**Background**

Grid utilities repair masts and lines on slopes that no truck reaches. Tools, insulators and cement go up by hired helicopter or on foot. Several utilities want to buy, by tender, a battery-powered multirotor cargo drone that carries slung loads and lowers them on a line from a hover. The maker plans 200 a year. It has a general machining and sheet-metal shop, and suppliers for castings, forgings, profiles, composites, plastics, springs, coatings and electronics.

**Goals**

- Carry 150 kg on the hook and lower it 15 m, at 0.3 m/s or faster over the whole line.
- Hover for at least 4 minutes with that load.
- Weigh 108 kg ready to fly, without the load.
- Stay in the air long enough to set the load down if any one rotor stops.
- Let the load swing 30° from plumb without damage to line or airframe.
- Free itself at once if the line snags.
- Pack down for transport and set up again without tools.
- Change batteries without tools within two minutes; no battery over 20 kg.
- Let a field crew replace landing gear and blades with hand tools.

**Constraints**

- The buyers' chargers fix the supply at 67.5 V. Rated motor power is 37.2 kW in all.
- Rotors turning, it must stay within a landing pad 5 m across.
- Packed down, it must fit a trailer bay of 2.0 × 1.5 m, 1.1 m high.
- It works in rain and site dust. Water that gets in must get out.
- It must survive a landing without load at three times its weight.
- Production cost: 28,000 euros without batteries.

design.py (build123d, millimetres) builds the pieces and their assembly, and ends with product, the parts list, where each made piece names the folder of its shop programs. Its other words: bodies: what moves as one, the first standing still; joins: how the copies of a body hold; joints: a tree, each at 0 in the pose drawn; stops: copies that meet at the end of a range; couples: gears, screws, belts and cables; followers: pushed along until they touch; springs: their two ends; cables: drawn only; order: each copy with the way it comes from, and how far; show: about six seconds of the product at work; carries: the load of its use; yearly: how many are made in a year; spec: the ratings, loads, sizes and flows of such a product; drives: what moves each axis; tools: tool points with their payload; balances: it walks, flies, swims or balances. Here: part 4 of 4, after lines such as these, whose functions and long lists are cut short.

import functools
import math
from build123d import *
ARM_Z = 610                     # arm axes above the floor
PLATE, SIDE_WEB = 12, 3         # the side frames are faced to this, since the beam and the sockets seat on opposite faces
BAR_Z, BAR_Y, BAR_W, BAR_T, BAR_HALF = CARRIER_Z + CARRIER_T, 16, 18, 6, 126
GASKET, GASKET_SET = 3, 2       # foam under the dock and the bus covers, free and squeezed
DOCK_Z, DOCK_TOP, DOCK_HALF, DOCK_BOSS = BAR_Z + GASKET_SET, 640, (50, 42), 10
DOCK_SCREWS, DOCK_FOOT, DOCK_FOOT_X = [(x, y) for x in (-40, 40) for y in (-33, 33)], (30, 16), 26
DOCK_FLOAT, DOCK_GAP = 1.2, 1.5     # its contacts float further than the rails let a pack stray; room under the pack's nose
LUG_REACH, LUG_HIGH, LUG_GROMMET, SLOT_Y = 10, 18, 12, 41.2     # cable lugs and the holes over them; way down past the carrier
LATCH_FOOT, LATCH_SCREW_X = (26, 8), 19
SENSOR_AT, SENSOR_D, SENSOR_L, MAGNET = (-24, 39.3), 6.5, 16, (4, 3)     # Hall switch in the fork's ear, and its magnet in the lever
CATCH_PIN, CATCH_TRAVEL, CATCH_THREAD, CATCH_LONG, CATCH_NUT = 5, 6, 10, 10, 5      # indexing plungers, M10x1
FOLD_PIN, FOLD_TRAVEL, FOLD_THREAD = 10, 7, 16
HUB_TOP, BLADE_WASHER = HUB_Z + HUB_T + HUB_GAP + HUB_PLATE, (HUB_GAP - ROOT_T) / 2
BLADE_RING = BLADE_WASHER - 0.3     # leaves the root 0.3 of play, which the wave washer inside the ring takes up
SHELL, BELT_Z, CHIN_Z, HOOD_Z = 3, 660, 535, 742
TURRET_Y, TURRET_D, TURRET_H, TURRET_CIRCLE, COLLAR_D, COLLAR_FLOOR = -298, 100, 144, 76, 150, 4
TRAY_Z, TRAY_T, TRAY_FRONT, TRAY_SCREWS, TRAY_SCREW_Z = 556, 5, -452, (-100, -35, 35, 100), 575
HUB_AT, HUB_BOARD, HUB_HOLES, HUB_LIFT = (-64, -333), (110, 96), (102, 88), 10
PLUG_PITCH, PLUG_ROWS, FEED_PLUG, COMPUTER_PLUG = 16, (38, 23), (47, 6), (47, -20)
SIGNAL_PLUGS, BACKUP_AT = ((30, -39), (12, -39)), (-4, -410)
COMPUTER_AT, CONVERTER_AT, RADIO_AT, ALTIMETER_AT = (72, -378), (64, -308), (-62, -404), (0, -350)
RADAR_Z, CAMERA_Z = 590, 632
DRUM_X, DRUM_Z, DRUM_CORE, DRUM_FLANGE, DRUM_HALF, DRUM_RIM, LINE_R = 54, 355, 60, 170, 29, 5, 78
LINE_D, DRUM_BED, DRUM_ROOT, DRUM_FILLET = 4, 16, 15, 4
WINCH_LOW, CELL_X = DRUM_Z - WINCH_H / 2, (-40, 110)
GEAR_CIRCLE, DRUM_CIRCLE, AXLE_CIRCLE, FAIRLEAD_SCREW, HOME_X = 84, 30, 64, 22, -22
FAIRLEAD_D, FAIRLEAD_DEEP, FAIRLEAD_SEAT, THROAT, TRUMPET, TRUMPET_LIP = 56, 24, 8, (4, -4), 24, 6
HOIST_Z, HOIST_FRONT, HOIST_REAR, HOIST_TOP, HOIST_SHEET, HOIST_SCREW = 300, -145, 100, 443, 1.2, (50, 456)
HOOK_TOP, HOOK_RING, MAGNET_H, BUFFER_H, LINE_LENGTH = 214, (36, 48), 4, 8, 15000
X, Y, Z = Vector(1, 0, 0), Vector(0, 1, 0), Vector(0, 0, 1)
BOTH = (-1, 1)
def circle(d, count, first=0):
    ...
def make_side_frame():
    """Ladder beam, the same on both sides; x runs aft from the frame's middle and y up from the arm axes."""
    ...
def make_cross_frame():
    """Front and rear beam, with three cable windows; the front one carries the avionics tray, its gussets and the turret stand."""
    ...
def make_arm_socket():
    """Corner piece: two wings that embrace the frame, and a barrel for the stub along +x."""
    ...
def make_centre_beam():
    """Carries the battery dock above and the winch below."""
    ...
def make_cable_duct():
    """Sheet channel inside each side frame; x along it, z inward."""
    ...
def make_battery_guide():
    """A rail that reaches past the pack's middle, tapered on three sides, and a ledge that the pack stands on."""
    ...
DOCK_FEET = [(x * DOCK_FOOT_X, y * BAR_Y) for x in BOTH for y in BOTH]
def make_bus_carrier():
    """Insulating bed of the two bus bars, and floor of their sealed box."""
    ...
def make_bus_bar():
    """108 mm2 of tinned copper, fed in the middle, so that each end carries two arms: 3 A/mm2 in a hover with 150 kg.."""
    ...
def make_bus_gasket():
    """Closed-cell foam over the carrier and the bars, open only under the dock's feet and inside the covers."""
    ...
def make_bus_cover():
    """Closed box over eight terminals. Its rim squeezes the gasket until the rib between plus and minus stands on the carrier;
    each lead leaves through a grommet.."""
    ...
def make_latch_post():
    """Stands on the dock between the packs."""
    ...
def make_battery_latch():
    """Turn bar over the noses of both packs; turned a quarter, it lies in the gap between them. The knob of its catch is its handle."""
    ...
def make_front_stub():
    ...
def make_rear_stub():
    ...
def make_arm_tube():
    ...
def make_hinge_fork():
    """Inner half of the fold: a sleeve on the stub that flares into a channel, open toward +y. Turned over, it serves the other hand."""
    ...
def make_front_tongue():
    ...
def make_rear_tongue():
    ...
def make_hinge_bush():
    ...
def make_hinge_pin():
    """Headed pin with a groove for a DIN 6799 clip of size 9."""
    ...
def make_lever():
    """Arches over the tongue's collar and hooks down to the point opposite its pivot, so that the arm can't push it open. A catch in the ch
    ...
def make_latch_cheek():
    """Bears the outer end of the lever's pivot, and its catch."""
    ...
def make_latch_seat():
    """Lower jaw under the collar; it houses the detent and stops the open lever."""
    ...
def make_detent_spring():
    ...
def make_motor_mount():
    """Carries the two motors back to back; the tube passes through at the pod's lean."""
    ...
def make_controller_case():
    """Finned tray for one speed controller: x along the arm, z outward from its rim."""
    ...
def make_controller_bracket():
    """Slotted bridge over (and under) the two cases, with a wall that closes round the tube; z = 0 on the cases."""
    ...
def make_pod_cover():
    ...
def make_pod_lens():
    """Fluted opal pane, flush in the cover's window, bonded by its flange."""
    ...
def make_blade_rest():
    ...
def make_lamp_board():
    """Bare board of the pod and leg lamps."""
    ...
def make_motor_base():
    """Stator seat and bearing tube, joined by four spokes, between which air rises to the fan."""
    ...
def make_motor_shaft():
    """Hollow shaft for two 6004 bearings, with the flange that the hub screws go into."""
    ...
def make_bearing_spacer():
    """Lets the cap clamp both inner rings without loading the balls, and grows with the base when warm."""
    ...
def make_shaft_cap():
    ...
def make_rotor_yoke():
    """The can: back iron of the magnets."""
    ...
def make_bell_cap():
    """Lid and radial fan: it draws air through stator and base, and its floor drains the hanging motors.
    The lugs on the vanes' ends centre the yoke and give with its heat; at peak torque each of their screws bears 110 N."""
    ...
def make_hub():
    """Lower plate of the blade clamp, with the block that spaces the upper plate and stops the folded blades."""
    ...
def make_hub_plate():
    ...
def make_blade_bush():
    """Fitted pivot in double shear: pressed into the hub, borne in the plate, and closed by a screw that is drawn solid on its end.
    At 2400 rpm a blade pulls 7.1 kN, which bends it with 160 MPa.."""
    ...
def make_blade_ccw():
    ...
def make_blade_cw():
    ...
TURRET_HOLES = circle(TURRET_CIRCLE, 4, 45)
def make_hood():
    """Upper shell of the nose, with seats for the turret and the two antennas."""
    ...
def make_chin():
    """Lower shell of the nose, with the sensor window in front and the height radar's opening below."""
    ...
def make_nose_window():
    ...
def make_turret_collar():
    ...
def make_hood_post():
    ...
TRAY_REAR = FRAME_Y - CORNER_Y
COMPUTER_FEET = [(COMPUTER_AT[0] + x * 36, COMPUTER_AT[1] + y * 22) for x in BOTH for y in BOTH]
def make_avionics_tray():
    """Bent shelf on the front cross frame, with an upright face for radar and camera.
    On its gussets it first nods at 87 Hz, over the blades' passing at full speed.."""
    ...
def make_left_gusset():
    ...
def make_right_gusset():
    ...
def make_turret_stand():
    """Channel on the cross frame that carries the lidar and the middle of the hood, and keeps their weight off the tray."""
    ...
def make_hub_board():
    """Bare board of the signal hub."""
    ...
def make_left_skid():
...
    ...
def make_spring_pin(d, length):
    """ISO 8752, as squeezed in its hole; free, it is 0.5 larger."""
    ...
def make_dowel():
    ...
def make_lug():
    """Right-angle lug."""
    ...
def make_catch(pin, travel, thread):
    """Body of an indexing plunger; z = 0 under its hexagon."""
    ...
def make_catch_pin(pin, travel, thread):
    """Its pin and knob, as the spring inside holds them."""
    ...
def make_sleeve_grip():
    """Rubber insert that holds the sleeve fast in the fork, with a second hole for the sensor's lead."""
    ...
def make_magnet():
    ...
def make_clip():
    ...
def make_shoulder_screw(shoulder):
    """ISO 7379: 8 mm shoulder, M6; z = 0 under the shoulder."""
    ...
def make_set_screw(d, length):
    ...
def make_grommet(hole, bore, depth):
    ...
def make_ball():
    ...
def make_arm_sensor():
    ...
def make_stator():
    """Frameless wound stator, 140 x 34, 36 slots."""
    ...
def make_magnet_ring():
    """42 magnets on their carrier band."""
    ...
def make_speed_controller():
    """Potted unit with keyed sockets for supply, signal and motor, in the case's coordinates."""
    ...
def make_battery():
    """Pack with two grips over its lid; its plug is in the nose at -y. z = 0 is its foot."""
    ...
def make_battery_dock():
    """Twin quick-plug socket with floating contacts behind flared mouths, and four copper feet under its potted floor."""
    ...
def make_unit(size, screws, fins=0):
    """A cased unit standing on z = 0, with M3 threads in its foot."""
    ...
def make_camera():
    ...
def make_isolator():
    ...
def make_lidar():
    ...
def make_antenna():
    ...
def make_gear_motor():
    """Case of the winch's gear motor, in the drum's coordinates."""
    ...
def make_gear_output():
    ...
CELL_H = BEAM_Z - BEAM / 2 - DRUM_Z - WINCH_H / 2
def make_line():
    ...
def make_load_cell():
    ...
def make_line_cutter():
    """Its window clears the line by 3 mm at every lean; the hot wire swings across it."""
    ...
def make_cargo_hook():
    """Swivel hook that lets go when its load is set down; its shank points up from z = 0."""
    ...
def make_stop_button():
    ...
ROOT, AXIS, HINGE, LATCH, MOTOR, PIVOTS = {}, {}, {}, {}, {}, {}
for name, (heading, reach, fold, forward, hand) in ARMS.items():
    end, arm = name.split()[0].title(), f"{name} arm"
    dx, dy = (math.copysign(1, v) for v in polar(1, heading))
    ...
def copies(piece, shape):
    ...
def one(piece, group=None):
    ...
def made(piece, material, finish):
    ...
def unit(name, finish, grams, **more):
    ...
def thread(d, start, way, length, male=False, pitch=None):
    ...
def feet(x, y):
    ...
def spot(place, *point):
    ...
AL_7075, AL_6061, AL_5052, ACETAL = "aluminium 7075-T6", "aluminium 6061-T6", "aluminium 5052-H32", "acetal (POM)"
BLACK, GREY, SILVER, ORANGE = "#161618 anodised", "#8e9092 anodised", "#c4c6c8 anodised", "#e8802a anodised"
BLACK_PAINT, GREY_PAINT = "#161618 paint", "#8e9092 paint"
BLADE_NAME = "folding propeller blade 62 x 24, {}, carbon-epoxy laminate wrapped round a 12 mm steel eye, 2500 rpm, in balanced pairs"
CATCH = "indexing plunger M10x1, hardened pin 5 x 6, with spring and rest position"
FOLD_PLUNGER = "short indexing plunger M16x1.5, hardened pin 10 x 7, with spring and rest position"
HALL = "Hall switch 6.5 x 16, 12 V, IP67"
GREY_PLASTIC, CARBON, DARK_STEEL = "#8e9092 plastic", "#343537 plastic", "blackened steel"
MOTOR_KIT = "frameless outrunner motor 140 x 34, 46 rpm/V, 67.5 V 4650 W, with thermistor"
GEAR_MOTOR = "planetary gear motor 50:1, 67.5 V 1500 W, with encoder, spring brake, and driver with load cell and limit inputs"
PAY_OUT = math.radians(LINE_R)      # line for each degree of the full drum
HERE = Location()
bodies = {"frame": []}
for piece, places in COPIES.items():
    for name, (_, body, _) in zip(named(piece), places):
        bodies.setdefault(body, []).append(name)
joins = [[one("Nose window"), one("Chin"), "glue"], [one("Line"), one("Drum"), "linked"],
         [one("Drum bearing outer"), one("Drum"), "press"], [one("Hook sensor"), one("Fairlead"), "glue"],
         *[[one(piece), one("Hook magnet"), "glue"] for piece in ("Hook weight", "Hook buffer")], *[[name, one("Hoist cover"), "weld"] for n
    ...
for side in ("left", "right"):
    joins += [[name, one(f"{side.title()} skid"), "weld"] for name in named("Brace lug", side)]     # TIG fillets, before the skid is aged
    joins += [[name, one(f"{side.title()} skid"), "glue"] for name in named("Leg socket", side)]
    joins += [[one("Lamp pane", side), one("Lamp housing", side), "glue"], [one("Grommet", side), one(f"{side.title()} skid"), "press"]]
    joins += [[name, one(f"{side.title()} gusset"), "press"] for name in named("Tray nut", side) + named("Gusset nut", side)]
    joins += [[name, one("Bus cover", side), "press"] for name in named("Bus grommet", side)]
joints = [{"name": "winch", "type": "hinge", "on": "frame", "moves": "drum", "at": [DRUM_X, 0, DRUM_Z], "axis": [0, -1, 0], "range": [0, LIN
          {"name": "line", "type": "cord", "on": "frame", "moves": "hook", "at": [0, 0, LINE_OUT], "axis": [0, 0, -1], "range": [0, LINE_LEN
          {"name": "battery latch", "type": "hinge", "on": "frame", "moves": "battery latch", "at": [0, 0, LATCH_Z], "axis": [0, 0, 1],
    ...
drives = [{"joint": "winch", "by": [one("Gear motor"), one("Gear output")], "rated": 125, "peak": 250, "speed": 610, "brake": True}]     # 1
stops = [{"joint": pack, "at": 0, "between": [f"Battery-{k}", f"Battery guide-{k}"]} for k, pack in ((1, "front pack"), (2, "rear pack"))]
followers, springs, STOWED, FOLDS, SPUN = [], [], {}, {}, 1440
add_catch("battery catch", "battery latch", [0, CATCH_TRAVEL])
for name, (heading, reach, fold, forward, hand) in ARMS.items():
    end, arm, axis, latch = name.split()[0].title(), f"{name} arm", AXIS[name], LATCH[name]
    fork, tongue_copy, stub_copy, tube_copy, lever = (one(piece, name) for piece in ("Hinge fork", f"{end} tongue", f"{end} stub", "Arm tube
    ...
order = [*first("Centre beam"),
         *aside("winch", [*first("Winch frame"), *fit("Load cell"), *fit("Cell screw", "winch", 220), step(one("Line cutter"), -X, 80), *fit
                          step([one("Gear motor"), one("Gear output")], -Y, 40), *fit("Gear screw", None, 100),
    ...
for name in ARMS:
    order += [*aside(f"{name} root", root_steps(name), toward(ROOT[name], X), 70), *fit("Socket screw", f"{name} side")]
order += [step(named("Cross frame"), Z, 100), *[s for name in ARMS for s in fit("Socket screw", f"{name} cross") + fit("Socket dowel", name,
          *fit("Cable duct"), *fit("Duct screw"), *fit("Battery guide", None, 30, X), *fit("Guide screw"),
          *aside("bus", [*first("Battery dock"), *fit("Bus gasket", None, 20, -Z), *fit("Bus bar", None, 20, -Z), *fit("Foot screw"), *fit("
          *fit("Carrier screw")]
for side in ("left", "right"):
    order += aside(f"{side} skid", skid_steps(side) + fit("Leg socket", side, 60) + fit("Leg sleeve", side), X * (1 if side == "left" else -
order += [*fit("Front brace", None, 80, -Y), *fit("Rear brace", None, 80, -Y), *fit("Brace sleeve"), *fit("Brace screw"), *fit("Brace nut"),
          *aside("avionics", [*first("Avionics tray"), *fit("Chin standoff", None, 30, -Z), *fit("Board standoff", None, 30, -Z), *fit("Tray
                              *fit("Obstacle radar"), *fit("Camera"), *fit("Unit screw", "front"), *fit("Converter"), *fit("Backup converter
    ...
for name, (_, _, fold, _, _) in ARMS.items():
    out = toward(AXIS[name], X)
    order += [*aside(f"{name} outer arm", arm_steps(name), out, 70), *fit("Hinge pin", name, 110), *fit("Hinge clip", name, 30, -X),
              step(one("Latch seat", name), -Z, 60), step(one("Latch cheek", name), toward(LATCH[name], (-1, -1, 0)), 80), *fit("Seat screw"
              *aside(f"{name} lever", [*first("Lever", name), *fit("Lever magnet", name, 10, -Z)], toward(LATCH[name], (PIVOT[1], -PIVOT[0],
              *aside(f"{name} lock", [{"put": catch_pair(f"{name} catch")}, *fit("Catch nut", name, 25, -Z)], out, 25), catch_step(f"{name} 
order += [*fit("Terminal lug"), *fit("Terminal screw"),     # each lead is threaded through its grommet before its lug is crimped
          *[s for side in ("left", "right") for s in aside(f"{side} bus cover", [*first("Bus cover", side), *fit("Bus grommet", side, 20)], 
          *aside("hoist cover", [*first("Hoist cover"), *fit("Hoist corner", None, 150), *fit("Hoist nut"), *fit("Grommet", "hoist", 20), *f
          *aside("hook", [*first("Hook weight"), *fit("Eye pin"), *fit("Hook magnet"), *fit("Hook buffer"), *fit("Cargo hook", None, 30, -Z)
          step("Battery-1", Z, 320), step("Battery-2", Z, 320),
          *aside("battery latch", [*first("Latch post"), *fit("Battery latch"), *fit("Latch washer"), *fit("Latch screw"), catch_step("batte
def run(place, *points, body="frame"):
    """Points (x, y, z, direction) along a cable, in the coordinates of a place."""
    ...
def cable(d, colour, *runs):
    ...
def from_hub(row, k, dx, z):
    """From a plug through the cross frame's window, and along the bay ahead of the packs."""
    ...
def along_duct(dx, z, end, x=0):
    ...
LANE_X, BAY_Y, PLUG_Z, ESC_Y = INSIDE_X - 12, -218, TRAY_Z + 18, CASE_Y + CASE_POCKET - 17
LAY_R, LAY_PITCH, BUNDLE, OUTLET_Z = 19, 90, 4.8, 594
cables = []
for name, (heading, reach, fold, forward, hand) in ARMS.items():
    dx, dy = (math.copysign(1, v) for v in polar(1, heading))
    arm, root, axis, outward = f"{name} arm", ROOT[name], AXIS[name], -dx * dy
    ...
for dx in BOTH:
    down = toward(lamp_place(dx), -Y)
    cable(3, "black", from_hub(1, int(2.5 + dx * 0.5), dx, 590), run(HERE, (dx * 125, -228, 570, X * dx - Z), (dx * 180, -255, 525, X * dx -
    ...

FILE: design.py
for k, colour in enumerate(("red", "black")):
    cable(6, colour, run(HERE, (-50, -36, OUTLET_Z + 9 * k, -X), (-73 - 18 * k, -SLOT_Y, BAR_Z + 18, -Z), (-73 - 18 * k, -SLOT_Y, 440, -Z), (DRUM_X - 50, -100 - 10 * k, DRUM_Z, X)))
    cable(3, colour, run(HERE, (50, -36, OUTLET_Z + 5 * k, X), (110, -SLOT_Y, OUTLET_Z + 5 * k, X), (132 + 4 * k, -SLOT_Y, BAR_Z, -Z), (132 + 4 * k, -SLOT_Y, 440, -Z), (132 + 4 * k, -28, 335, -Z),
                         (60, -28, WINCH_LOW + 10 + 4 * k, -X), (13, -20, WINCH_LOW + 10 + 4 * k, -X)))
    cable(3, colour, run(HERE, (50, 0, OUTLET_Z + 5 * k, X), (134, 0, OUTLET_Z + 5 * k, X), (LANE_X, -40, 576 + 5 * k, -Y), (LANE_X, -190, 576 + 5 * k, -Y), (115, -228, 596, -X - Y * 0.5),
                         (88 - 7 * k, -265, 604, -Y), (88 - 7 * k, -298, TRAY_Z + 24, -Z)))
    cable(3, colour, run(HERE, (-50, 0, OUTLET_Z + 5 * k, -X), (-134, 0, OUTLET_Z + 5 * k, -X), (-LANE_X, -40, 576 + 5 * k, -Y), (-LANE_X, -190, 576 + 5 * k, -Y), (-115, -228, 596, X - Y * 0.5),
                         (7 * k - 88, -265, 610, -Y), (BACKUP_AT[0] - 12 + 5 * k, -385, 612, -Y), (BACKUP_AT[0] - 12 + 5 * k, BACKUP_AT[1], TRAY_Z + 16, -Z)))
    cable(3, colour, run(HERE, (BACKUP_AT[0] + 10, BACKUP_AT[1] + 14 - 5 * k, TRAY_Z + 16, Z), (COMPUTER_AT[0] - 46, -396 - 5 * k, TRAY_Z + 26, X)))
    cable(3, colour, run(HERE, (20, -305 - 5 * k, TRAY_Z + 18, Z - X), (HUB_AT[0] + FEED_PLUG[0], HUB_AT[1] + FEED_PLUG[1] + 2 - 4 * k, PLUG_Z, -Z)))
cable(5, "grey", from_hub(0, 2, -1, 632), along_duct(-1, ARM_Z + 20, -45, -8), run(HERE, (-110, 0, 628, X), (-50, 0, 628, X)))
cable(5, "grey", from_hub(0, 3, 1, 600), run(HERE, (DRUM_X, BAY_Y, 540, -Z), (DRUM_X, BAY_Y, 475, -Z), (DRUM_X, -192, 449, Y), (DRUM_X, -138, 449, Y), (DRUM_X, -118, 428, -Z), (DRUM_X, -118, DRUM_Z + 50, -Z)))
cable(4, "yellow", run(HERE, (STOP_AT[0] - 4, HOIST_REAR - 30, STOP_AT[1], -Y), (-109, SLOT_Y, 440, Z), (-109, SLOT_Y, BAR_Z + 10, Z), (-50, 36, OUTLET_Z, X)))
cable(4, "yellow", run(HERE, (STOP_AT[0] + 4, HOIST_REAR - 30, STOP_AT[1], -Y), (-70, 56, 405, X), (100, 56, 410, X), (134, SLOT_Y, 440, Z), (134, SLOT_Y, BAR_Z + 10, Z), (110, SLOT_Y, OUTLET_Z, -X),
                       (50, 36, OUTLET_Z, -X)))
cable(3, "black", run(HERE, (HOME_X, 0, LINE_OUT + SENSOR_L, Z), (HOME_X, 0, WINCH_LOW + 8, Z), (-48, -12, 325, Z - X), (-68, -48, 353, -Y), (DRUM_X - 50, -74, DRUM_Z, X)))
cable(3, "orange", run(HERE, (COMPUTER_AT[0] - 3.5, -356, TRAY_Z + 44, Z), (6, -300, 614, Y), (6, TRAY_REAR + PLATE, 614, Y), (-70, BAY_Y, 540, -Z), (-70, BAY_Y, 475, -Z), (-70, -192, 449, Y),
                       (-70, -138, 449, Y), (-105, -60, 390, -Z), (-60, -24, 320, X - Z), (-13, -20, WINCH_LOW + 12, X)))
for k, (x, y) in enumerate((COMPUTER_PLUG, *SIGNAL_PLUGS)):
    cable(5, "grey", run(HERE, (HUB_AT[0] + x, HUB_AT[1] + y, PLUG_Z, Z), (COMPUTER_AT[0] - 46, -362 - 8 * k, TRAY_Z + 34, X)))
cable(5, "black", run(HERE, (COMPUTER_AT[0] - 17.5, -356, TRAY_Z + 44, Z), (0, TURRET_Y, HOOD_Z - 25, Z), (0, TURRET_Y, HOOD_Z + COLLAR_FLOOR, Z)))
cable(4, "black", run(HERE, (0, TRAY_FRONT, RADAR_Z, Y), (0, -425, RADAR_Z, Y), (COMPUTER_AT[0] - 46, -400, RADAR_Z - 2, X)))
cable(4, "black", run(HERE, (0, TRAY_FRONT, CAMERA_Z, Y), (0, -440, CAMERA_Z, Y), (COMPUTER_AT[0] - 31.5, -400, TRAY_Z + 44, -Z)))
cable(3, "black", run(HERE, (ALTIMETER_AT[0] + 4, ALTIMETER_AT[1], TRAY_Z - TRAY_T, Z), (ALTIMETER_AT[0] + 4, ALTIMETER_AT[1], TRAY_Z + 6, Z), (COMPUTER_AT[0] - 46, -356, TRAY_Z + 22, X)))
cable(4, "black", run(HERE, (RADIO_AT[0] + 25, RADIO_AT[1] + 13, TRAY_Z + 18, Z), (BACKUP_AT[0], -388, TRAY_Z + 28, X), (COMPUTER_AT[0] - 46, -388, TRAY_Z + 20, X)))
cable(LINE_D, "light grey", run(HERE, (DRUM_X - LINE_R + 4, 0, DRUM_Z - 18, X * 0.24 - Z), (-1, 0, WINCH_LOW + THROAT[1] + 3, X * 0.2 - Z), (0, 0, LINE_OUT, -Z)), run(HERE, (0, 0, HOOK_TOP + EYE_PIN_Z + 4, -Z), body="hook"))

if __name__ == "__main__":
    assembly = Compound(children=[
        *copies("Side frame", make_side_frame()),  # Side frame
        *copies("Cross frame", make_cross_frame()),  # Cross frame
        *copies("Arm socket", make_arm_socket()),  # Arm socket
        *copies("Centre beam", make_centre_beam()),  # Centre beam
        *copies("Cable duct", make_cable_duct()),  # Cable duct
        *copies("Battery guide", make_battery_guide()),  # Battery guide
        *copies("Bus carrier", make_bus_carrier()),  # Bus carrier
        *copies("Bus cover", make_bus_cover()),  # Bus cover
        *copies("Bus gasket", make_bus_gasket()),  # Bus gasket
        *copies("Bus bar", make_bus_bar()),  # Bus bar
        *copies("Latch post", make_latch_post()),  # Latch post
        *copies("Battery latch", make_battery_latch()),  # Battery latch
        *copies("Front stub", make_front_stub()),  # Front stub
        *copies("Rear stub", make_rear_stub()),  # Rear stub
        *copies("Arm tube", make_arm_tube()),  # Arm tube
        *copies("Hinge fork", make_hinge_fork()),  # Hinge fork
        *copies("Front tongue", make_front_tongue()),  # Front tongue
        *copies("Rear tongue", make_rear_tongue()),  # Rear tongue
        *copies("Hinge bush", make_hinge_bush()),  # Hinge bush
        *copies("Hinge pin", make_hinge_pin()),  # Hinge pin
        *copies("Lever", make_lever()),  # Lever
        *copies("Latch seat", make_latch_seat()),  # Latch seat
        *copies("Latch cheek", make_latch_cheek()),  # Latch cheek
        *copies("Detent spring", make_detent_spring()),  # Detent spring
        *copies("Motor mount", make_motor_mount()),  # Motor mount
        *copies("Controller case", make_controller_case()),  # Controller case
        *copies("Controller bracket", make_controller_bracket()),  # Controller bracket
        *copies("Pod cover", make_pod_cover()),  # Pod cover
        *copies("Pod lens", make_pod_lens()),  # Pod lens
        *copies("Blade rest", make_blade_rest()),  # Blade rest
        *copies("Lamp board", make_lamp_board()),  # Lamp board
        *copies("Motor base", make_motor_base()),  # Motor base
        *copies("Motor shaft", make_motor_shaft()),  # Motor shaft
        *copies("Shaft cap", make_shaft_cap()),  # Shaft cap
        *copies("Bearing spacer", make_bearing_spacer()),  # Bearing spacer
        *copies("Rotor yoke", make_rotor_yoke()),  # Rotor yoke
        *copies("Bell cap", make_bell_cap()),  # Bell cap
        *copies("Hub", make_hub()),  # Hub
        *copies("Hub plate", make_hub_plate()),  # Hub plate
        *copies("Blade bush", make_blade_bush()),  # Blade bush
        *copies("Blade CCW", make_blade_ccw()),  # Blade CCW
        *copies("Blade CW", make_blade_cw()),  # Blade CW
        *copies("Hood", make_hood()),  # Hood
        *copies("Chin", make_chin()),  # Chin
        *copies("Nose window", make_nose_window()),  # Nose window
        *copies("Turret collar", make_turret_collar()),  # Turret collar
        *copies("Hood post", make_hood_post()),  # Hood post
        *copies("Avionics tray", make_avionics_tray()),  # Avionics tray
        *copies("Left gusset", make_left_gusset()),  # Left gusset
        *copies("Right gusset", make_right_gusset()),  # Right gusset
        *copies("Turret stand", make_turret_stand()),  # Turret stand
        *copies("Hub board", make_hub_board()),  # Hub board
        *copies("Left skid", make_left_skid()),  # Left skid
        *copies("Right skid", make_right_skid()),  # Right skid
        *copies("Leg socket", make_leg_socket()),  # Leg socket
        *copies("Brace lug", make_brace_lug()),  # Brace lug
        *copies("Front brace", make_front_brace()),  # Front brace
        *copies("Rear brace", make_rear_brace()),  # Rear brace
        *copies("Lamp housing", make_lamp_housing()),  # Lamp housing
        *copies("Lamp pane", make_lamp_pane()),  # Lamp pane
        *copies("Winch frame", make_winch_frame()),  # Winch frame
        *copies("Drum", make_drum()),  # Drum
        *copies("Drum axle", make_drum_axle()),  # Drum axle
        *copies("Fairlead", make_fairlead()),  # Fairlead
        *copies("Hook weight", make_hook_weight()),  # Hook weight
        *copies("Hoist cover", make_hoist_cover()),  # Hoist cover
        *copies("Hoist corner", make_hoist_corner()),  # Hoist corner
        *copies("Socket screw", make_screw("ISO4762", 8, 22)),  # Socket screw
        *copies("Beam screw", make_screw("ISO7380", 6, 25)),  # Beam screw
        *copies("Duct screw", make_screw("ISO7380", 4, 12)),  # Duct screw
        *copies("Guide screw", make_screw("ISO7380", 5, 30)),  # Guide screw
        *copies("Hoist screw", make_screw("ISO7380", 5, 16)),  # Hoist screw
        *copies("Leg screw", make_screw("ISO7380", 6, 45)),  # Leg screw
        *copies("Brace screw", make_screw("ISO7380", 5, 30)),  # Brace screw
        *copies("Lamp screw", make_screw("ISO7380", 4, 30)),  # Lamp screw
        *copies("Board screw", make_screw("ISO7380", 3, 6)),  # Board screw
        *copies("Terminal screw", make_screw("ISO7380", 6, 10)),  # Terminal screw
        *copies("Foot screw", make_screw("ISO7380", 6, 16)),  # Foot screw
        *copies("Carrier screw", make_screw("ISO4762", 5, 20)),  # Carrier screw
        *copies("Dock screw", make_screw("ISO4762", 5, 25)),  # Dock screw
        *copies("Latch post screw", make_screw("ISO4762", 5, 16)),  # Latch post screw
        *copies("Post screw", make_screw("ISO7380", 4, 12)),  # Post screw
        *copies("Hood screw", make_screw("ISO7380", 4, 12)),  # Hood screw
        *copies("Tray screw", make_screw("ISO4762", 5, 20)),  # Tray screw
        *copies("Gusset screw", make_screw("ISO7380", 4, 10)),  # Gusset screw
        *copies("Bus cover screw", make_screw("ISO7380", 4, 35)),  # Bus cover screw
        *copies("Chin screw", make_screw("ISO7380", 4, 12)),  # Chin screw
        *copies("Unit screw", make_screw("ISO7380", 3, 10)),  # Unit screw
        *copies("Turret screw", make_screw("ISO7380", 4, 16)),  # Turret screw
        *copies("Cell screw", make_screw("ISO4762", 8, 16)),  # Cell screw
        *copies("Gear screw", make_screw("ISO7380", 6, 16)),  # Gear screw
        *copies("Drum screw", make_screw("ISO4762", 6, 20)),  # Drum screw
        *copies("Axle screw", make_screw("ISO7380", 5, 10)),  # Axle screw
        *copies("Fairlead screw", make_screw("ISO4762", 4, 20)),  # Fairlead screw
        *copies("Seat screw", make_screw("ISO7380", 6, 45)),  # Seat screw
        *copies("Lock screw", make_screw("ISO4762", 6, 20)),  # Lock screw
        *copies("Cover screw", make_screw("ISO4762", 4, 10)),  # Cover screw
        *copies("Rest screw", make_screw("ISO7380", 4, 10)),  # Rest screw
        *copies("Controller screw", make_screw("ISO4762", 3, 8)),  # Controller screw
        *copies("Case screw", make_screw("ISO4762", 5, 16)),  # Case screw
        *copies("Bracket screw", make_screw("ISO7380", 4, 10)),  # Bracket screw
        *copies("Motor screw", make_screw("ISO4762", 6, 16)),  # Motor screw
        *copies("Shaft screw", make_screw("ISO7380", 8, 16)),  # Shaft screw
        *copies("Yoke screw", make_flat_screw()),  # Yoke screw
        *copies("Hub screw", make_screw("ISO7380", 5, 40)),  # Hub screw
        *copies("Blade screw", make_screw("ISO7380", 6, 12)),  # Blade screw
        *copies("Brace nut", make_nut(5, 8, 4.7, 1.5)),  # Brace nut
        *copies("Antenna nut", make_nut(12, 18, 6)),  # Antenna nut
        *copies("Hoist nut", make_clinch_nut(5)),  # Hoist nut
        *copies("Tray nut", make_clinch_nut(5)),  # Tray nut
        *copies("Gusset nut", make_clinch_nut(4)),  # Gusset nut
        *copies("Stop nut", make_nut(16, 24, 8)),  # Stop nut
        *copies("Chin standoff", make_ring(4, 7.1, 18)),  # Chin standoff
        *copies("Board standoff", make_ring(3, 4.2, HUB_LIFT)),  # Board standoff
        *copies("Cross pin", make_spring_pin(6, 10)),  # Cross pin
        *copies("Eye pin", make_spring_pin(8, 45)),  # Eye pin
        *copies("Socket dowel", make_dowel()),  # Socket dowel
        *copies("Catch", make_catch(CATCH_PIN, CATCH_TRAVEL, CATCH_THREAD)),  # Catch
        *copies("Catch pin", make_catch_pin(CATCH_PIN, CATCH_TRAVEL, CATCH_THREAD)),  # Catch pin
        *copies("Fold catch", make_catch(FOLD_PIN, FOLD_TRAVEL, FOLD_THREAD)),  # Fold catch
        *copies("Fold catch pin", make_catch_pin(FOLD_PIN, FOLD_TRAVEL, FOLD_THREAD)),  # Fold catch pin
        *copies("Catch nut", make_nut(10, 16, CATCH_NUT)),  # Catch nut
        *copies("Sleeve grip", make_sleeve_grip()),  # Sleeve grip
        *copies("Stop screw", make_set_screw(8, 12)),  # Stop screw
        *copies("Leg sleeve", make_ring(6.3, 8, 32)),  # Leg sleeve
        *copies("Brace sleeve", make_ring(5.3, 7, 22)),  # Brace sleeve
        *copies("Lamp sleeve", make_ring(4.3, 6, 25)),  # Lamp sleeve
        *copies("Tube grommet", make_grommet(25, 22, 6)),  # Tube grommet
        *copies("Hinge clip", make_clip()),  # Hinge clip
        *copies("Detent ball", make_ball()),  # Detent ball
        *copies("Grommet", make_grommet(9, 4, 4)),  # Grommet
        *copies("Bus grommet", make_grommet(LUG_GROMMET, 8.6, 4)),  # Bus grommet
        *copies("Latch washer", make_ring(5.5, 18, 2)),  # Latch washer
        *copies("Bearing shim", make_ring(20.1, 28, 0.5)),  # Bearing shim
        *copies("Blade washer", make_ring(12.1, 36, BLADE_WASHER)),  # Blade washer
        *copies("Blade ring", make_ring(24.2, 36, BLADE_RING)),  # Blade ring
        *copies("Blade spring", make_ring(13, 23, BLADE_WASHER)),  # Blade spring
        *copies("Pivot washer", make_ring(6.4, 18, 1.6)),  # Pivot washer
        *copies("Terminal lug", make_lug()),  # Terminal lug
        *copies("Lever screw", make_shoulder_screw(40)),  # Lever screw
        *copies("Latch screw", make_screw("ISO7380", 5, 8)),  # Latch screw
        *copies("Motor bearing inner", make_ring(20, 27, 12)),  # Motor bearing inner
        *copies("Motor bearing outer", make_ring(27.2, 42, 12)),  # Motor bearing outer
        *copies("Drum bearing inner", make_ring(25, 32, 12)),  # Drum bearing inner
        *copies("Drum bearing outer", make_ring(32.2, 47, 12)),  # Drum bearing outer
        *copies("Stator", make_stator()),  # Stator
        *copies("Magnet ring", make_magnet_ring()),  # Magnet ring
        *copies("Speed controller", make_speed_controller()),  # Speed controller
        *copies("Arm sensor", make_arm_sensor()),  # Arm sensor
        *copies("Lever magnet", make_magnet()),  # Lever magnet
        *copies("Hook sensor", make_arm_sensor()),  # Hook sensor
        *copies("Hook magnet", make_ring(*HOOK_RING, MAGNET_H)),  # Hook magnet
        *copies("Hook buffer", make_ring(*HOOK_RING, BUFFER_H)),  # Hook buffer
        *copies("Battery", make_battery()),  # Battery
        *copies("Battery dock", make_battery_dock()),  # Battery dock

        *copies("Flight computer", make_unit((92, 64, 34), [(x - COMPUTER_AT[0], y - COMPUTER_AT[1]) for x, y in COMPUTER_FEET], 11)),  # Flight computer
        *copies("Isolator", make_isolator()),  # Isolator
        *copies("Converter", make_unit((88, 46, 24), [(-36, 0), (36, 0)], 9)),  # Converter
        *copies("Backup converter", make_unit((40, 44, 16), [(0, -14), (0, 14)])),  # Backup converter
        *copies("Radio", make_unit((58, 34, 18), [(-22, 0), (22, 0)], 5)),  # Radio
        *copies("Height radar", make_unit((60, 60, 16), [(0, -18), (0, 18)])),  # Height radar
        *copies("Obstacle radar", make_unit((76, 44, 16), [(-28, 0), (28, 0)])),  # Obstacle radar
        *copies("Camera", make_camera()),  # Camera
        *copies("Lidar", make_lidar()),  # Lidar
        *copies("Antenna", make_antenna()),  # Antenna
        *copies("Gear motor", make_gear_motor()),  # Gear motor
        *copies("Gear output", make_gear_output()),  # Gear output
        *copies("Line", make_line()),  # Line
        *copies("Load cell", make_load_cell()),  # Load cell
        *copies("Line cutter", make_line_cutter()),  # Line cutter
        *copies("Cargo hook", make_cargo_hook()),  # Cargo hook
        *copies("Stop button", make_stop_button()),  # Stop button
    ])

product = {
    "name": "Coaxial cargo drone",
    "yearly": 200,
    "pieces": {
        **made("Side frame", AL_7075, BLACK),
        **made("Cross frame", AL_7075, BLACK),
        **made("Arm socket", AL_7075, BLACK),
        **made("Centre beam", "aluminium 6063-T6", BLACK),
        **made("Cable duct", AL_5052, GREY_PAINT),
        **made("Battery guide", ACETAL, "light grey plastic"),
        **made("Bus carrier", "phenolic laminate", "black plastic"),
        **made("Bus cover", "phenolic laminate", "black plastic"),
        **made("Bus gasket", "foam", "black rubber"),
        **made("Bus bar", "copper", "tin"),
        **made("Latch post", AL_6061, BLACK),
        **made("Battery latch", AL_6061, BLACK),
        **made("Front stub", AL_7075, BLACK),
        **made("Rear stub", AL_7075, BLACK),
        **made("Arm tube", AL_7075, BLACK),
        **made("Hinge fork", AL_7075, BLACK),
        **made("Front tongue", AL_7075, BLACK),
        **made("Rear tongue", AL_7075, BLACK),
        **made("Hinge bush", "phosphor bronze", "phosphor bronze"),
        **made("Hinge pin", "stainless steel 420", "stainless steel"),
        **made("Lever", AL_6061, ORANGE),
        **made("Latch seat", AL_6061, BLACK),
        **made("Latch cheek", AL_7075, BLACK),
        **made("Detent spring", "stainless steel 304", "stainless steel"),
        **made("Motor mount", "aluminium 6063-T6", BLACK),
        **made("Controller case", AL_6061, GREY),
        **made("Controller bracket", "PA6-GF30", GREY_PLASTIC),
        **made("Pod cover", "ASA", GREY_PLASTIC),
        **made("Pod lens", "PC", "white plastic"),
        **made("Blade rest", "PA6-GF30", GREY_PLASTIC),
        **made("Lamp board", "FR4", "white paint"),
        **made("Motor base", AL_6061, BLACK),
        **made("Motor shaft", "alloy steel 42CrMo4", "nickel"),
        **made("Shaft cap", "stainless steel 303", "stainless steel"),
        **made("Bearing spacer", AL_6061, "aluminium"),
        **made("Rotor yoke", "mild steel S235", GREY_PAINT),
        **made("Bell cap", AL_6061, GREY),
        **made("Hub", AL_7075, GREY),
        **made("Hub plate", AL_7075, SILVER),
        **made("Blade bush", "alloy steel 42CrMo4", "nickel"),
        **made("Hood", "PC-ABS", GREY_PLASTIC),
        **made("Chin", "PC-ABS", GREY_PLASTIC),
        **made("Nose window", "PC", "black plastic"),
        **made("Turret collar", AL_6061, ORANGE),
        **made("Hood post", AL_6061, "aluminium"),
        **made("Avionics tray", AL_5052, "aluminium"),
        **made("Left gusset", AL_5052, "aluminium"),
        **made("Right gusset", AL_5052, "aluminium"),
        **made("Turret stand", AL_5052, "aluminium"),
        **made("Hub board", "FR4", "green paint"),
        **made("Left skid", AL_6061, BLACK_PAINT),
        **made("Right skid", AL_6061, BLACK_PAINT),
        **made("Leg socket", AL_6061, BLACK),
        **made("Brace lug", AL_5052, BLACK_PAINT),
        **made("Front brace", AL_6061, BLACK_PAINT),
        **made("Rear brace", AL_6061, BLACK_PAINT),
        **made("Lamp housing", AL_6061, SILVER),
        **made("Lamp pane", "acrylic", "white plastic"),
        **made("Winch frame", AL_6061, BLACK),
        **made("Drum", AL_7075, "aluminium"),
        **made("Drum axle", AL_7075, "aluminium"),
        **made("Fairlead", AL_7075, BLACK),
        **made("Hook weight", "stainless steel 303", "stainless steel"),
        **made("Hoist cover", AL_5052, "#6a6c6e paint"),
        **made("Hoist corner", AL_6061, "#6a6c6e paint"),
        "Socket screw": {"bought": "ISO4762 M8x22", "finish": DARK_STEEL},
        "Beam screw": {"bought": "ISO7380 M6x25", "finish": DARK_STEEL},
        "Duct screw": {"bought": "ISO7380 M4x12", "finish": DARK_STEEL},
        "Guide screw": {"bought": "ISO7380 M5x30", "finish": DARK_STEEL},
        "Hoist screw": {"bought": "ISO7380 M5x16", "finish": DARK_STEEL},
        "Leg screw": {"bought": "ISO7380 M6x45", "finish": DARK_STEEL},
        "Brace screw": {"bought": "ISO7380 M5x30", "finish": DARK_STEEL},
        "Lamp screw": {"bought": "ISO7380 M4x30", "finish": DARK_STEEL},
        "Board screw": {"bought": "ISO7380 M3x6", "finish": DARK_STEEL},
        "Terminal screw": {"bought": "ISO7380 M6x10", "finish": DARK_STEEL},
        "Foot screw": {"bought": "ISO7380 M6x16", "finish": DARK_STEEL},
        "Carrier screw": {"bought": "ISO4762 M5x20", "finish": DARK_STEEL},
        "Dock screw": {"bought": "ISO4762 M5x25", "finish": DARK_STEEL},
        "Latch post screw": {"bought": "ISO4762 M5x16", "finish": DARK_STEEL},
        "Post screw": {"bought": "ISO7380 M4x12", "finish": DARK_STEEL},
        "Hood screw": {"bought": "ISO7380 M4x12", "finish": DARK_STEEL},
        "Tray screw": {"bought": "ISO4762 M5x20", "finish": DARK_STEEL},
        "Gusset screw": {"bought": "ISO7380 M4x10", "finish": DARK_STEEL},
        "Bus cover screw": {"bought": "ISO7380 M4x35", "finish": DARK_STEEL},
        "Chin screw": {"bought": "ISO7380 M4x12", "finish": DARK_STEEL},
        "Unit screw": {"bought": "ISO7380 M3x10", "finish": DARK_STEEL},
        "Turret screw": {"bought": "ISO7380 M4x16", "finish": DARK_STEEL},
        "Cell screw": {"bought": "ISO4762 M8x16", "finish": DARK_STEEL},
        "Gear screw": {"bought": "ISO7380 M6x16", "finish": DARK_STEEL},
        "Drum screw": {"bought": "ISO4762 M6x20", "finish": DARK_STEEL},
        "Axle screw": {"bought": "ISO7380 M5x10", "finish": DARK_STEEL},
        "Fairlead screw": {"bought": "ISO4762 M4x20", "finish": DARK_STEEL},
        "Seat screw": {"bought": "ISO7380 M6x45", "finish": DARK_STEEL},
        "Lock screw": {"bought": "ISO4762 M6x20", "finish": DARK_STEEL},
        "Cover screw": {"bought": "ISO4762 M4x10", "finish": DARK_STEEL},
        "Rest screw": {"bought": "ISO7380 M4x10", "finish": DARK_STEEL},
        "Controller screw": {"bought": "ISO4762 M3x8", "finish": DARK_STEEL},
        "Case screw": {"bought": "ISO4762 M5x16", "finish": DARK_STEEL},
        "Bracket screw": {"bought": "ISO7380 M4x10", "finish": DARK_STEEL},
        "Motor screw": {"bought": "ISO4762 M6x16", "finish": DARK_STEEL},
        "Shaft screw": {"bought": "ISO7380 M8x16", "finish": DARK_STEEL},
        "Yoke screw": {"bought": "ISO10642 M3x8", "finish": "#8e9092 zinc"},
        "Hub screw": {"bought": "ISO7380 M5x40", "finish": DARK_STEEL},
        "Blade screw": {"bought": "ISO7380 M6x12", "finish": DARK_STEEL},
        "Brace nut": {"bought": "ISO7040 M5", "finish": DARK_STEEL},
        "Antenna nut": {"bought": "ISO4035 M12x1", "finish": "stainless steel"},
        "Hoist nut": {"bought": "CLINCH M5", "finish": "stainless steel"},
        "Tray nut": {"bought": "CLINCH M5", "finish": "stainless steel"},
        "Gusset nut": {"bought": "CLINCH M4", "finish": "stainless steel"},
        "Stop nut": {"bought": "ISO4035 M16x1", "finish": "stainless steel"},
        "Chin standoff": {"bought": "STANDOFF M4x18", "finish": "stainless steel"},
        "Board standoff": {"bought": "STANDOFF M3x10", "finish": "stainless steel"},
        "Cross pin": unit("spring pin ISO 8752 6 x 10", DARK_STEEL, 1.4, material="spring steel"),
        "Socket dowel": unit("hardened dowel pin ISO 8734 8 m6 x 22", "steel", 8.6),
        "Catch": unit(CATCH, DARK_STEEL, 7, threads=[thread(CATCH_THREAD, (0, 0, 0), -Z, CATCH_LONG, True)]),
        "Catch pin": unit(CATCH, "black plastic", 6),
        "Fold catch": unit(FOLD_PLUNGER, DARK_STEEL, 14, threads=[thread(FOLD_THREAD, (0, 0, 0), -Z, CATCH_LONG, True)]),
        "Fold catch pin": unit(FOLD_PLUNGER, "black plastic", 22),
        "Catch nut": {"bought": "ISO4035 M10x1", "finish": DARK_STEEL},
        "Sleeve grip": unit("slit rubber sealing insert 52.5 x 12, for a 50 mm bore, a 32 mm corrugated sleeve and one lead", "black rubber", 16),
        "Lever magnet": {"bought": "MAGNET 4x3", "finish": "nickel"},
        "Hook magnet": unit("ring magnet 48 x 36 x 4", "nickel", 24),
        "Hook buffer": unit("rubber buffer ring 48 x 36 x 8", "black rubber", 7),
        "Eye pin": unit("spring pin ISO 8752 8 x 45, stainless", "stainless steel", 11),
        "Stop screw": {"bought": "ISO4026 M8x12", "finish": DARK_STEEL},
        "Leg sleeve": unit("spacer sleeve 8 x 6.3 x 32, stainless", "stainless steel", 5),
        "Brace sleeve": unit("spacer sleeve 7 x 5.3 x 22, stainless", "stainless steel", 3),
        "Lamp sleeve": unit("spacer sleeve 6 x 4.3 x 25, stainless", "stainless steel", 3),
        "Tube grommet": unit("rubber grommet for a 25 mm hole", "black rubber", 1.2),
        "Hinge clip": {"bought": "DIN6799 9", "finish": "stainless steel"},
        "Detent ball": {"bought": "BALL 6", "finish": "stainless steel"},
        "Grommet": unit("rubber grommet for a 9 mm hole", "black rubber", 1),
        "Bus grommet": unit("EPDM sealing grommet for a 12 mm hole and a 9 mm lead, IP67", "black rubber", 0.5),
        "Latch washer": unit("large washer DIN 440 M5, stainless", "stainless steel", 3.6),
        "Bearing shim": unit("shim ring DIN 988 20 x 28 x 0.5", "steel", 1),
        "Blade CCW": unit(BLADE_NAME.format("anticlockwise"), CARBON, 340),
        "Blade CW": unit(BLADE_NAME.format("clockwise"), CARBON, 340),
        "Blade washer": unit("PTFE thrust washer 12 x 36 x 0.8", "white plastic", 1.6, material="PTFE"),
        "Blade ring": unit("PTFE thrust washer 24 x 36 x 0.5", "white plastic", 0.6, material="PTFE"),
        "Blade spring": unit("wave spring washer 13 x 23 x 0.3, 1.6 high when free, 60 N at 0.8", "stainless steel", 0.7, material="stainless spring steel 301", flexible=True),
        "Pivot washer": unit("large washer ISO 7093 M6, stainless", "stainless steel", 2.8),
        "Terminal lug": unit("right-angle cable lug 16 mm2 M6, tinned copper", "tin", 8, material="copper"),
        "Lever screw": unit("shoulder screw ISO 7379 8 x 40 M6", DARK_STEEL, 23, threads=[thread(6, (0, 0, 0), -Z, 11, True)]),
        "Latch screw": {"bought": "ISO7380 M5x8", "finish": DARK_STEEL},
        "Motor bearing inner": {"bought": "BEARING 6004", "finish": "stainless steel"},
        "Motor bearing outer": {"bought": "BEARING 6004", "finish": "stainless steel"},
        "Drum bearing inner": {"bought": "BEARING 6005", "finish": "stainless steel"},
        "Drum bearing outer": {"bought": "BEARING 6005", "finish": "stainless steel"},
        "Stator": unit(MOTOR_KIT, "#261e1a paint", 1600, material="electrical steel M270-35A"),
        "Magnet ring": unit(MOTOR_KIT, "nickel", 350),
        "Speed controller": unit("potted FOC speed controller 18S 80 V, 150 A, 300 A peak, with PWM, CAN, a 12 V lamp output and keyed sockets", "black plastic", 300),
        "Arm sensor": unit(HALL, "black plastic", 4),
        "Hook sensor": unit(HALL, "black plastic", 4),
        "Battery": unit("lithium battery pack 18S 67.5 V 30 Ah with protection, thermistor, pre-charge and solid-state switch", "#989a9c plastic", 14600),
        "Battery dock": unit("twin quick-plug battery socket 80 V, each side 400 A and 800 A peak, potted, with floating contacts, CAN, an enable plug at each end and outlets fused at 40 A and 3 x 5 A", "black plastic", 450,
                             threads=[thread(5, (way * LATCH_SCREW_X, 0, DOCK_TOP - DOCK_GAP - DOCK_Z), -Z, 11) for way in BOTH]
                             + [thread(d, (*p, -GASKET_SET), Z, 12) for d, points in ((6, DOCK_FEET), (5, DOCK_SCREWS)) for p in points]),
        "Flight computer": unit("flight computer with three IMUs, dual RTK, two CAN buses and two supply inlets, 12 V 10 W, IP67", "aluminium", 260, threads=[thread(3, (x - COMPUTER_AT[0], y - COMPUTER_AT[1], 0), Z, 7) for x, y in COMPUTER_FEET]),
        "Isolator": unit("rubber bobbin mount 10 x 10 M3", "black rubber", 3, threads=[thread(3, (0, 0, 0), Z, 6), thread(3, (0, 0, 10), Z, 6, True)]),
        "Converter": unit("DC-DC converter 48-90 V to 12 V 10 A, fused, potted", "aluminium", 180, threads=feet(36, 0)),
        "Backup converter": unit("DC-DC converter 48-90 V to 12 V 4 A, fused, potted", "aluminium", 60, threads=feet(0, 14)),
        "Radio": unit("data and video radio with two antenna ports, 12 V 6 W, IP67", "aluminium", 70, threads=feet(22, 0)),
        "Height radar": unit("height radar 12 V 2 W", "black plastic", 80, threads=feet(0, 18)),
        "Obstacle radar": unit("obstacle radar 12 V 3 W", "black plastic", 90, threads=feet(28, 0)),
        "Camera": unit("pilot camera 1080p 12 V 2 W", "black plastic", 40, threads=feet(12, 0)),
        "Lidar": unit("360 degree lidar 12 V 10 W", "#85878a paint", 700, threads=[thread(4, (*p, 0), Z, 9) for p in TURRET_HOLES]),
        "Antenna": unit("RTK and link stub antenna with two feeds, M12x1 stud", GREY_PLASTIC, 45, threads=[thread(12, (0, 0, 0), -Z, 12, True, 1)]),
        "Gear motor": unit(GEAR_MOTOR, "black paint", 2400, threads=[thread(6, (*p, -WINCH_HALF), -Z, 12) for p in circle(GEAR_CIRCLE, 4, 45)]),
        "Gear output": unit(GEAR_MOTOR, "steel", 350, threads=[thread(6, (*p, -DRUM_HALF), -Z, 14) for p in DRUM_SCREWS]),
        "Line": unit("UHMWPE winch line 4 mm x 16.5 m, breaks at 16 kN", "light grey plastic", 160),
        "Load cell": unit("S-beam load cell 300 kg M8", "aluminium", 110, threads=[thread(8, (0, 0, 0), Z, 13), thread(8, (0, 0, CELL_H), -Z, 13)]),
        "Line cutter": unit("hot-wire line cutter 48-90 V 40 W with its own switch, trigger input and thermal fuse", "black plastic", 50, threads=[thread(4, (*p, 0), Z, 10) for p in FAIRLEAD_SCREWS]),
        "Cargo hook": unit("self-releasing swivel cargo hook 300 kg, M12 shank", DARK_STEEL, 380, threads=[thread(12, (0, 0, 0), Z, 17, True)]),
        "Stop button": unit("latching stop button 16 mm in a guard collar, two break contacts with a locking plug each", "red plastic", 25, threads=[thread(16, (0, 0, 0), -Z, 30, True, 1)]),
    },
    "bodies": bodies,
    "joins": joins,
    "joints": joints,
    "stops": stops,
    "followers": followers,
    "springs": springs,
    "couples": [{"follows": "line", "drive": "winch", "ratio": PAY_OUT, "drum": one("Line")}],
    "drives": drives,
    "tools": [{"on": one("Cargo hook"), "at": [0, 0, HOOK_TOP - 146], "payload_kg": 150}],
    "balances": True,
    "cables": cables,
    "order": order,
    "carries": [{"on": [one("Cargo hook")], "newtons": 1470}],
    "spec": {"grams": 108000, "volts": 67.5, "watts": 37200,     # each pod lifts a quarter of the 518 kgf of thrust
             "loads": [{"on": one("Motor mount", name), "newtons": 1270, "way": [0, 0, 1], "at": spot(AXIS[name], 0, 0, 0)} for name in ("front left", "rear right")]},
    "show": [{"move": {**{f"{drive} rotor": 1080 for drive in MOTOR}, "winch": 100}, "seconds": 2.5, "steady": True},
             {"move": {**{f"{drive} rotor": SPUN for drive in MOTOR}, "winch": 0}, "seconds": 1},
             {"move": {joint: at for joint, at in STOWED.items() if "catch" in joint}, "seconds": 0.3},
             {"move": STOWED, "seconds": 0.8},
             *[{"move": {f"{end} {side} fold": FOLDS[f"{end} {side} fold"]}, "seconds": 0.6} for side in ("left", "right") for end in ("rear", "front")],
             {"move": {f"{joint} catch": -FOLD_TRAVEL for joint in FOLDS}, "seconds": 0.3}],
}
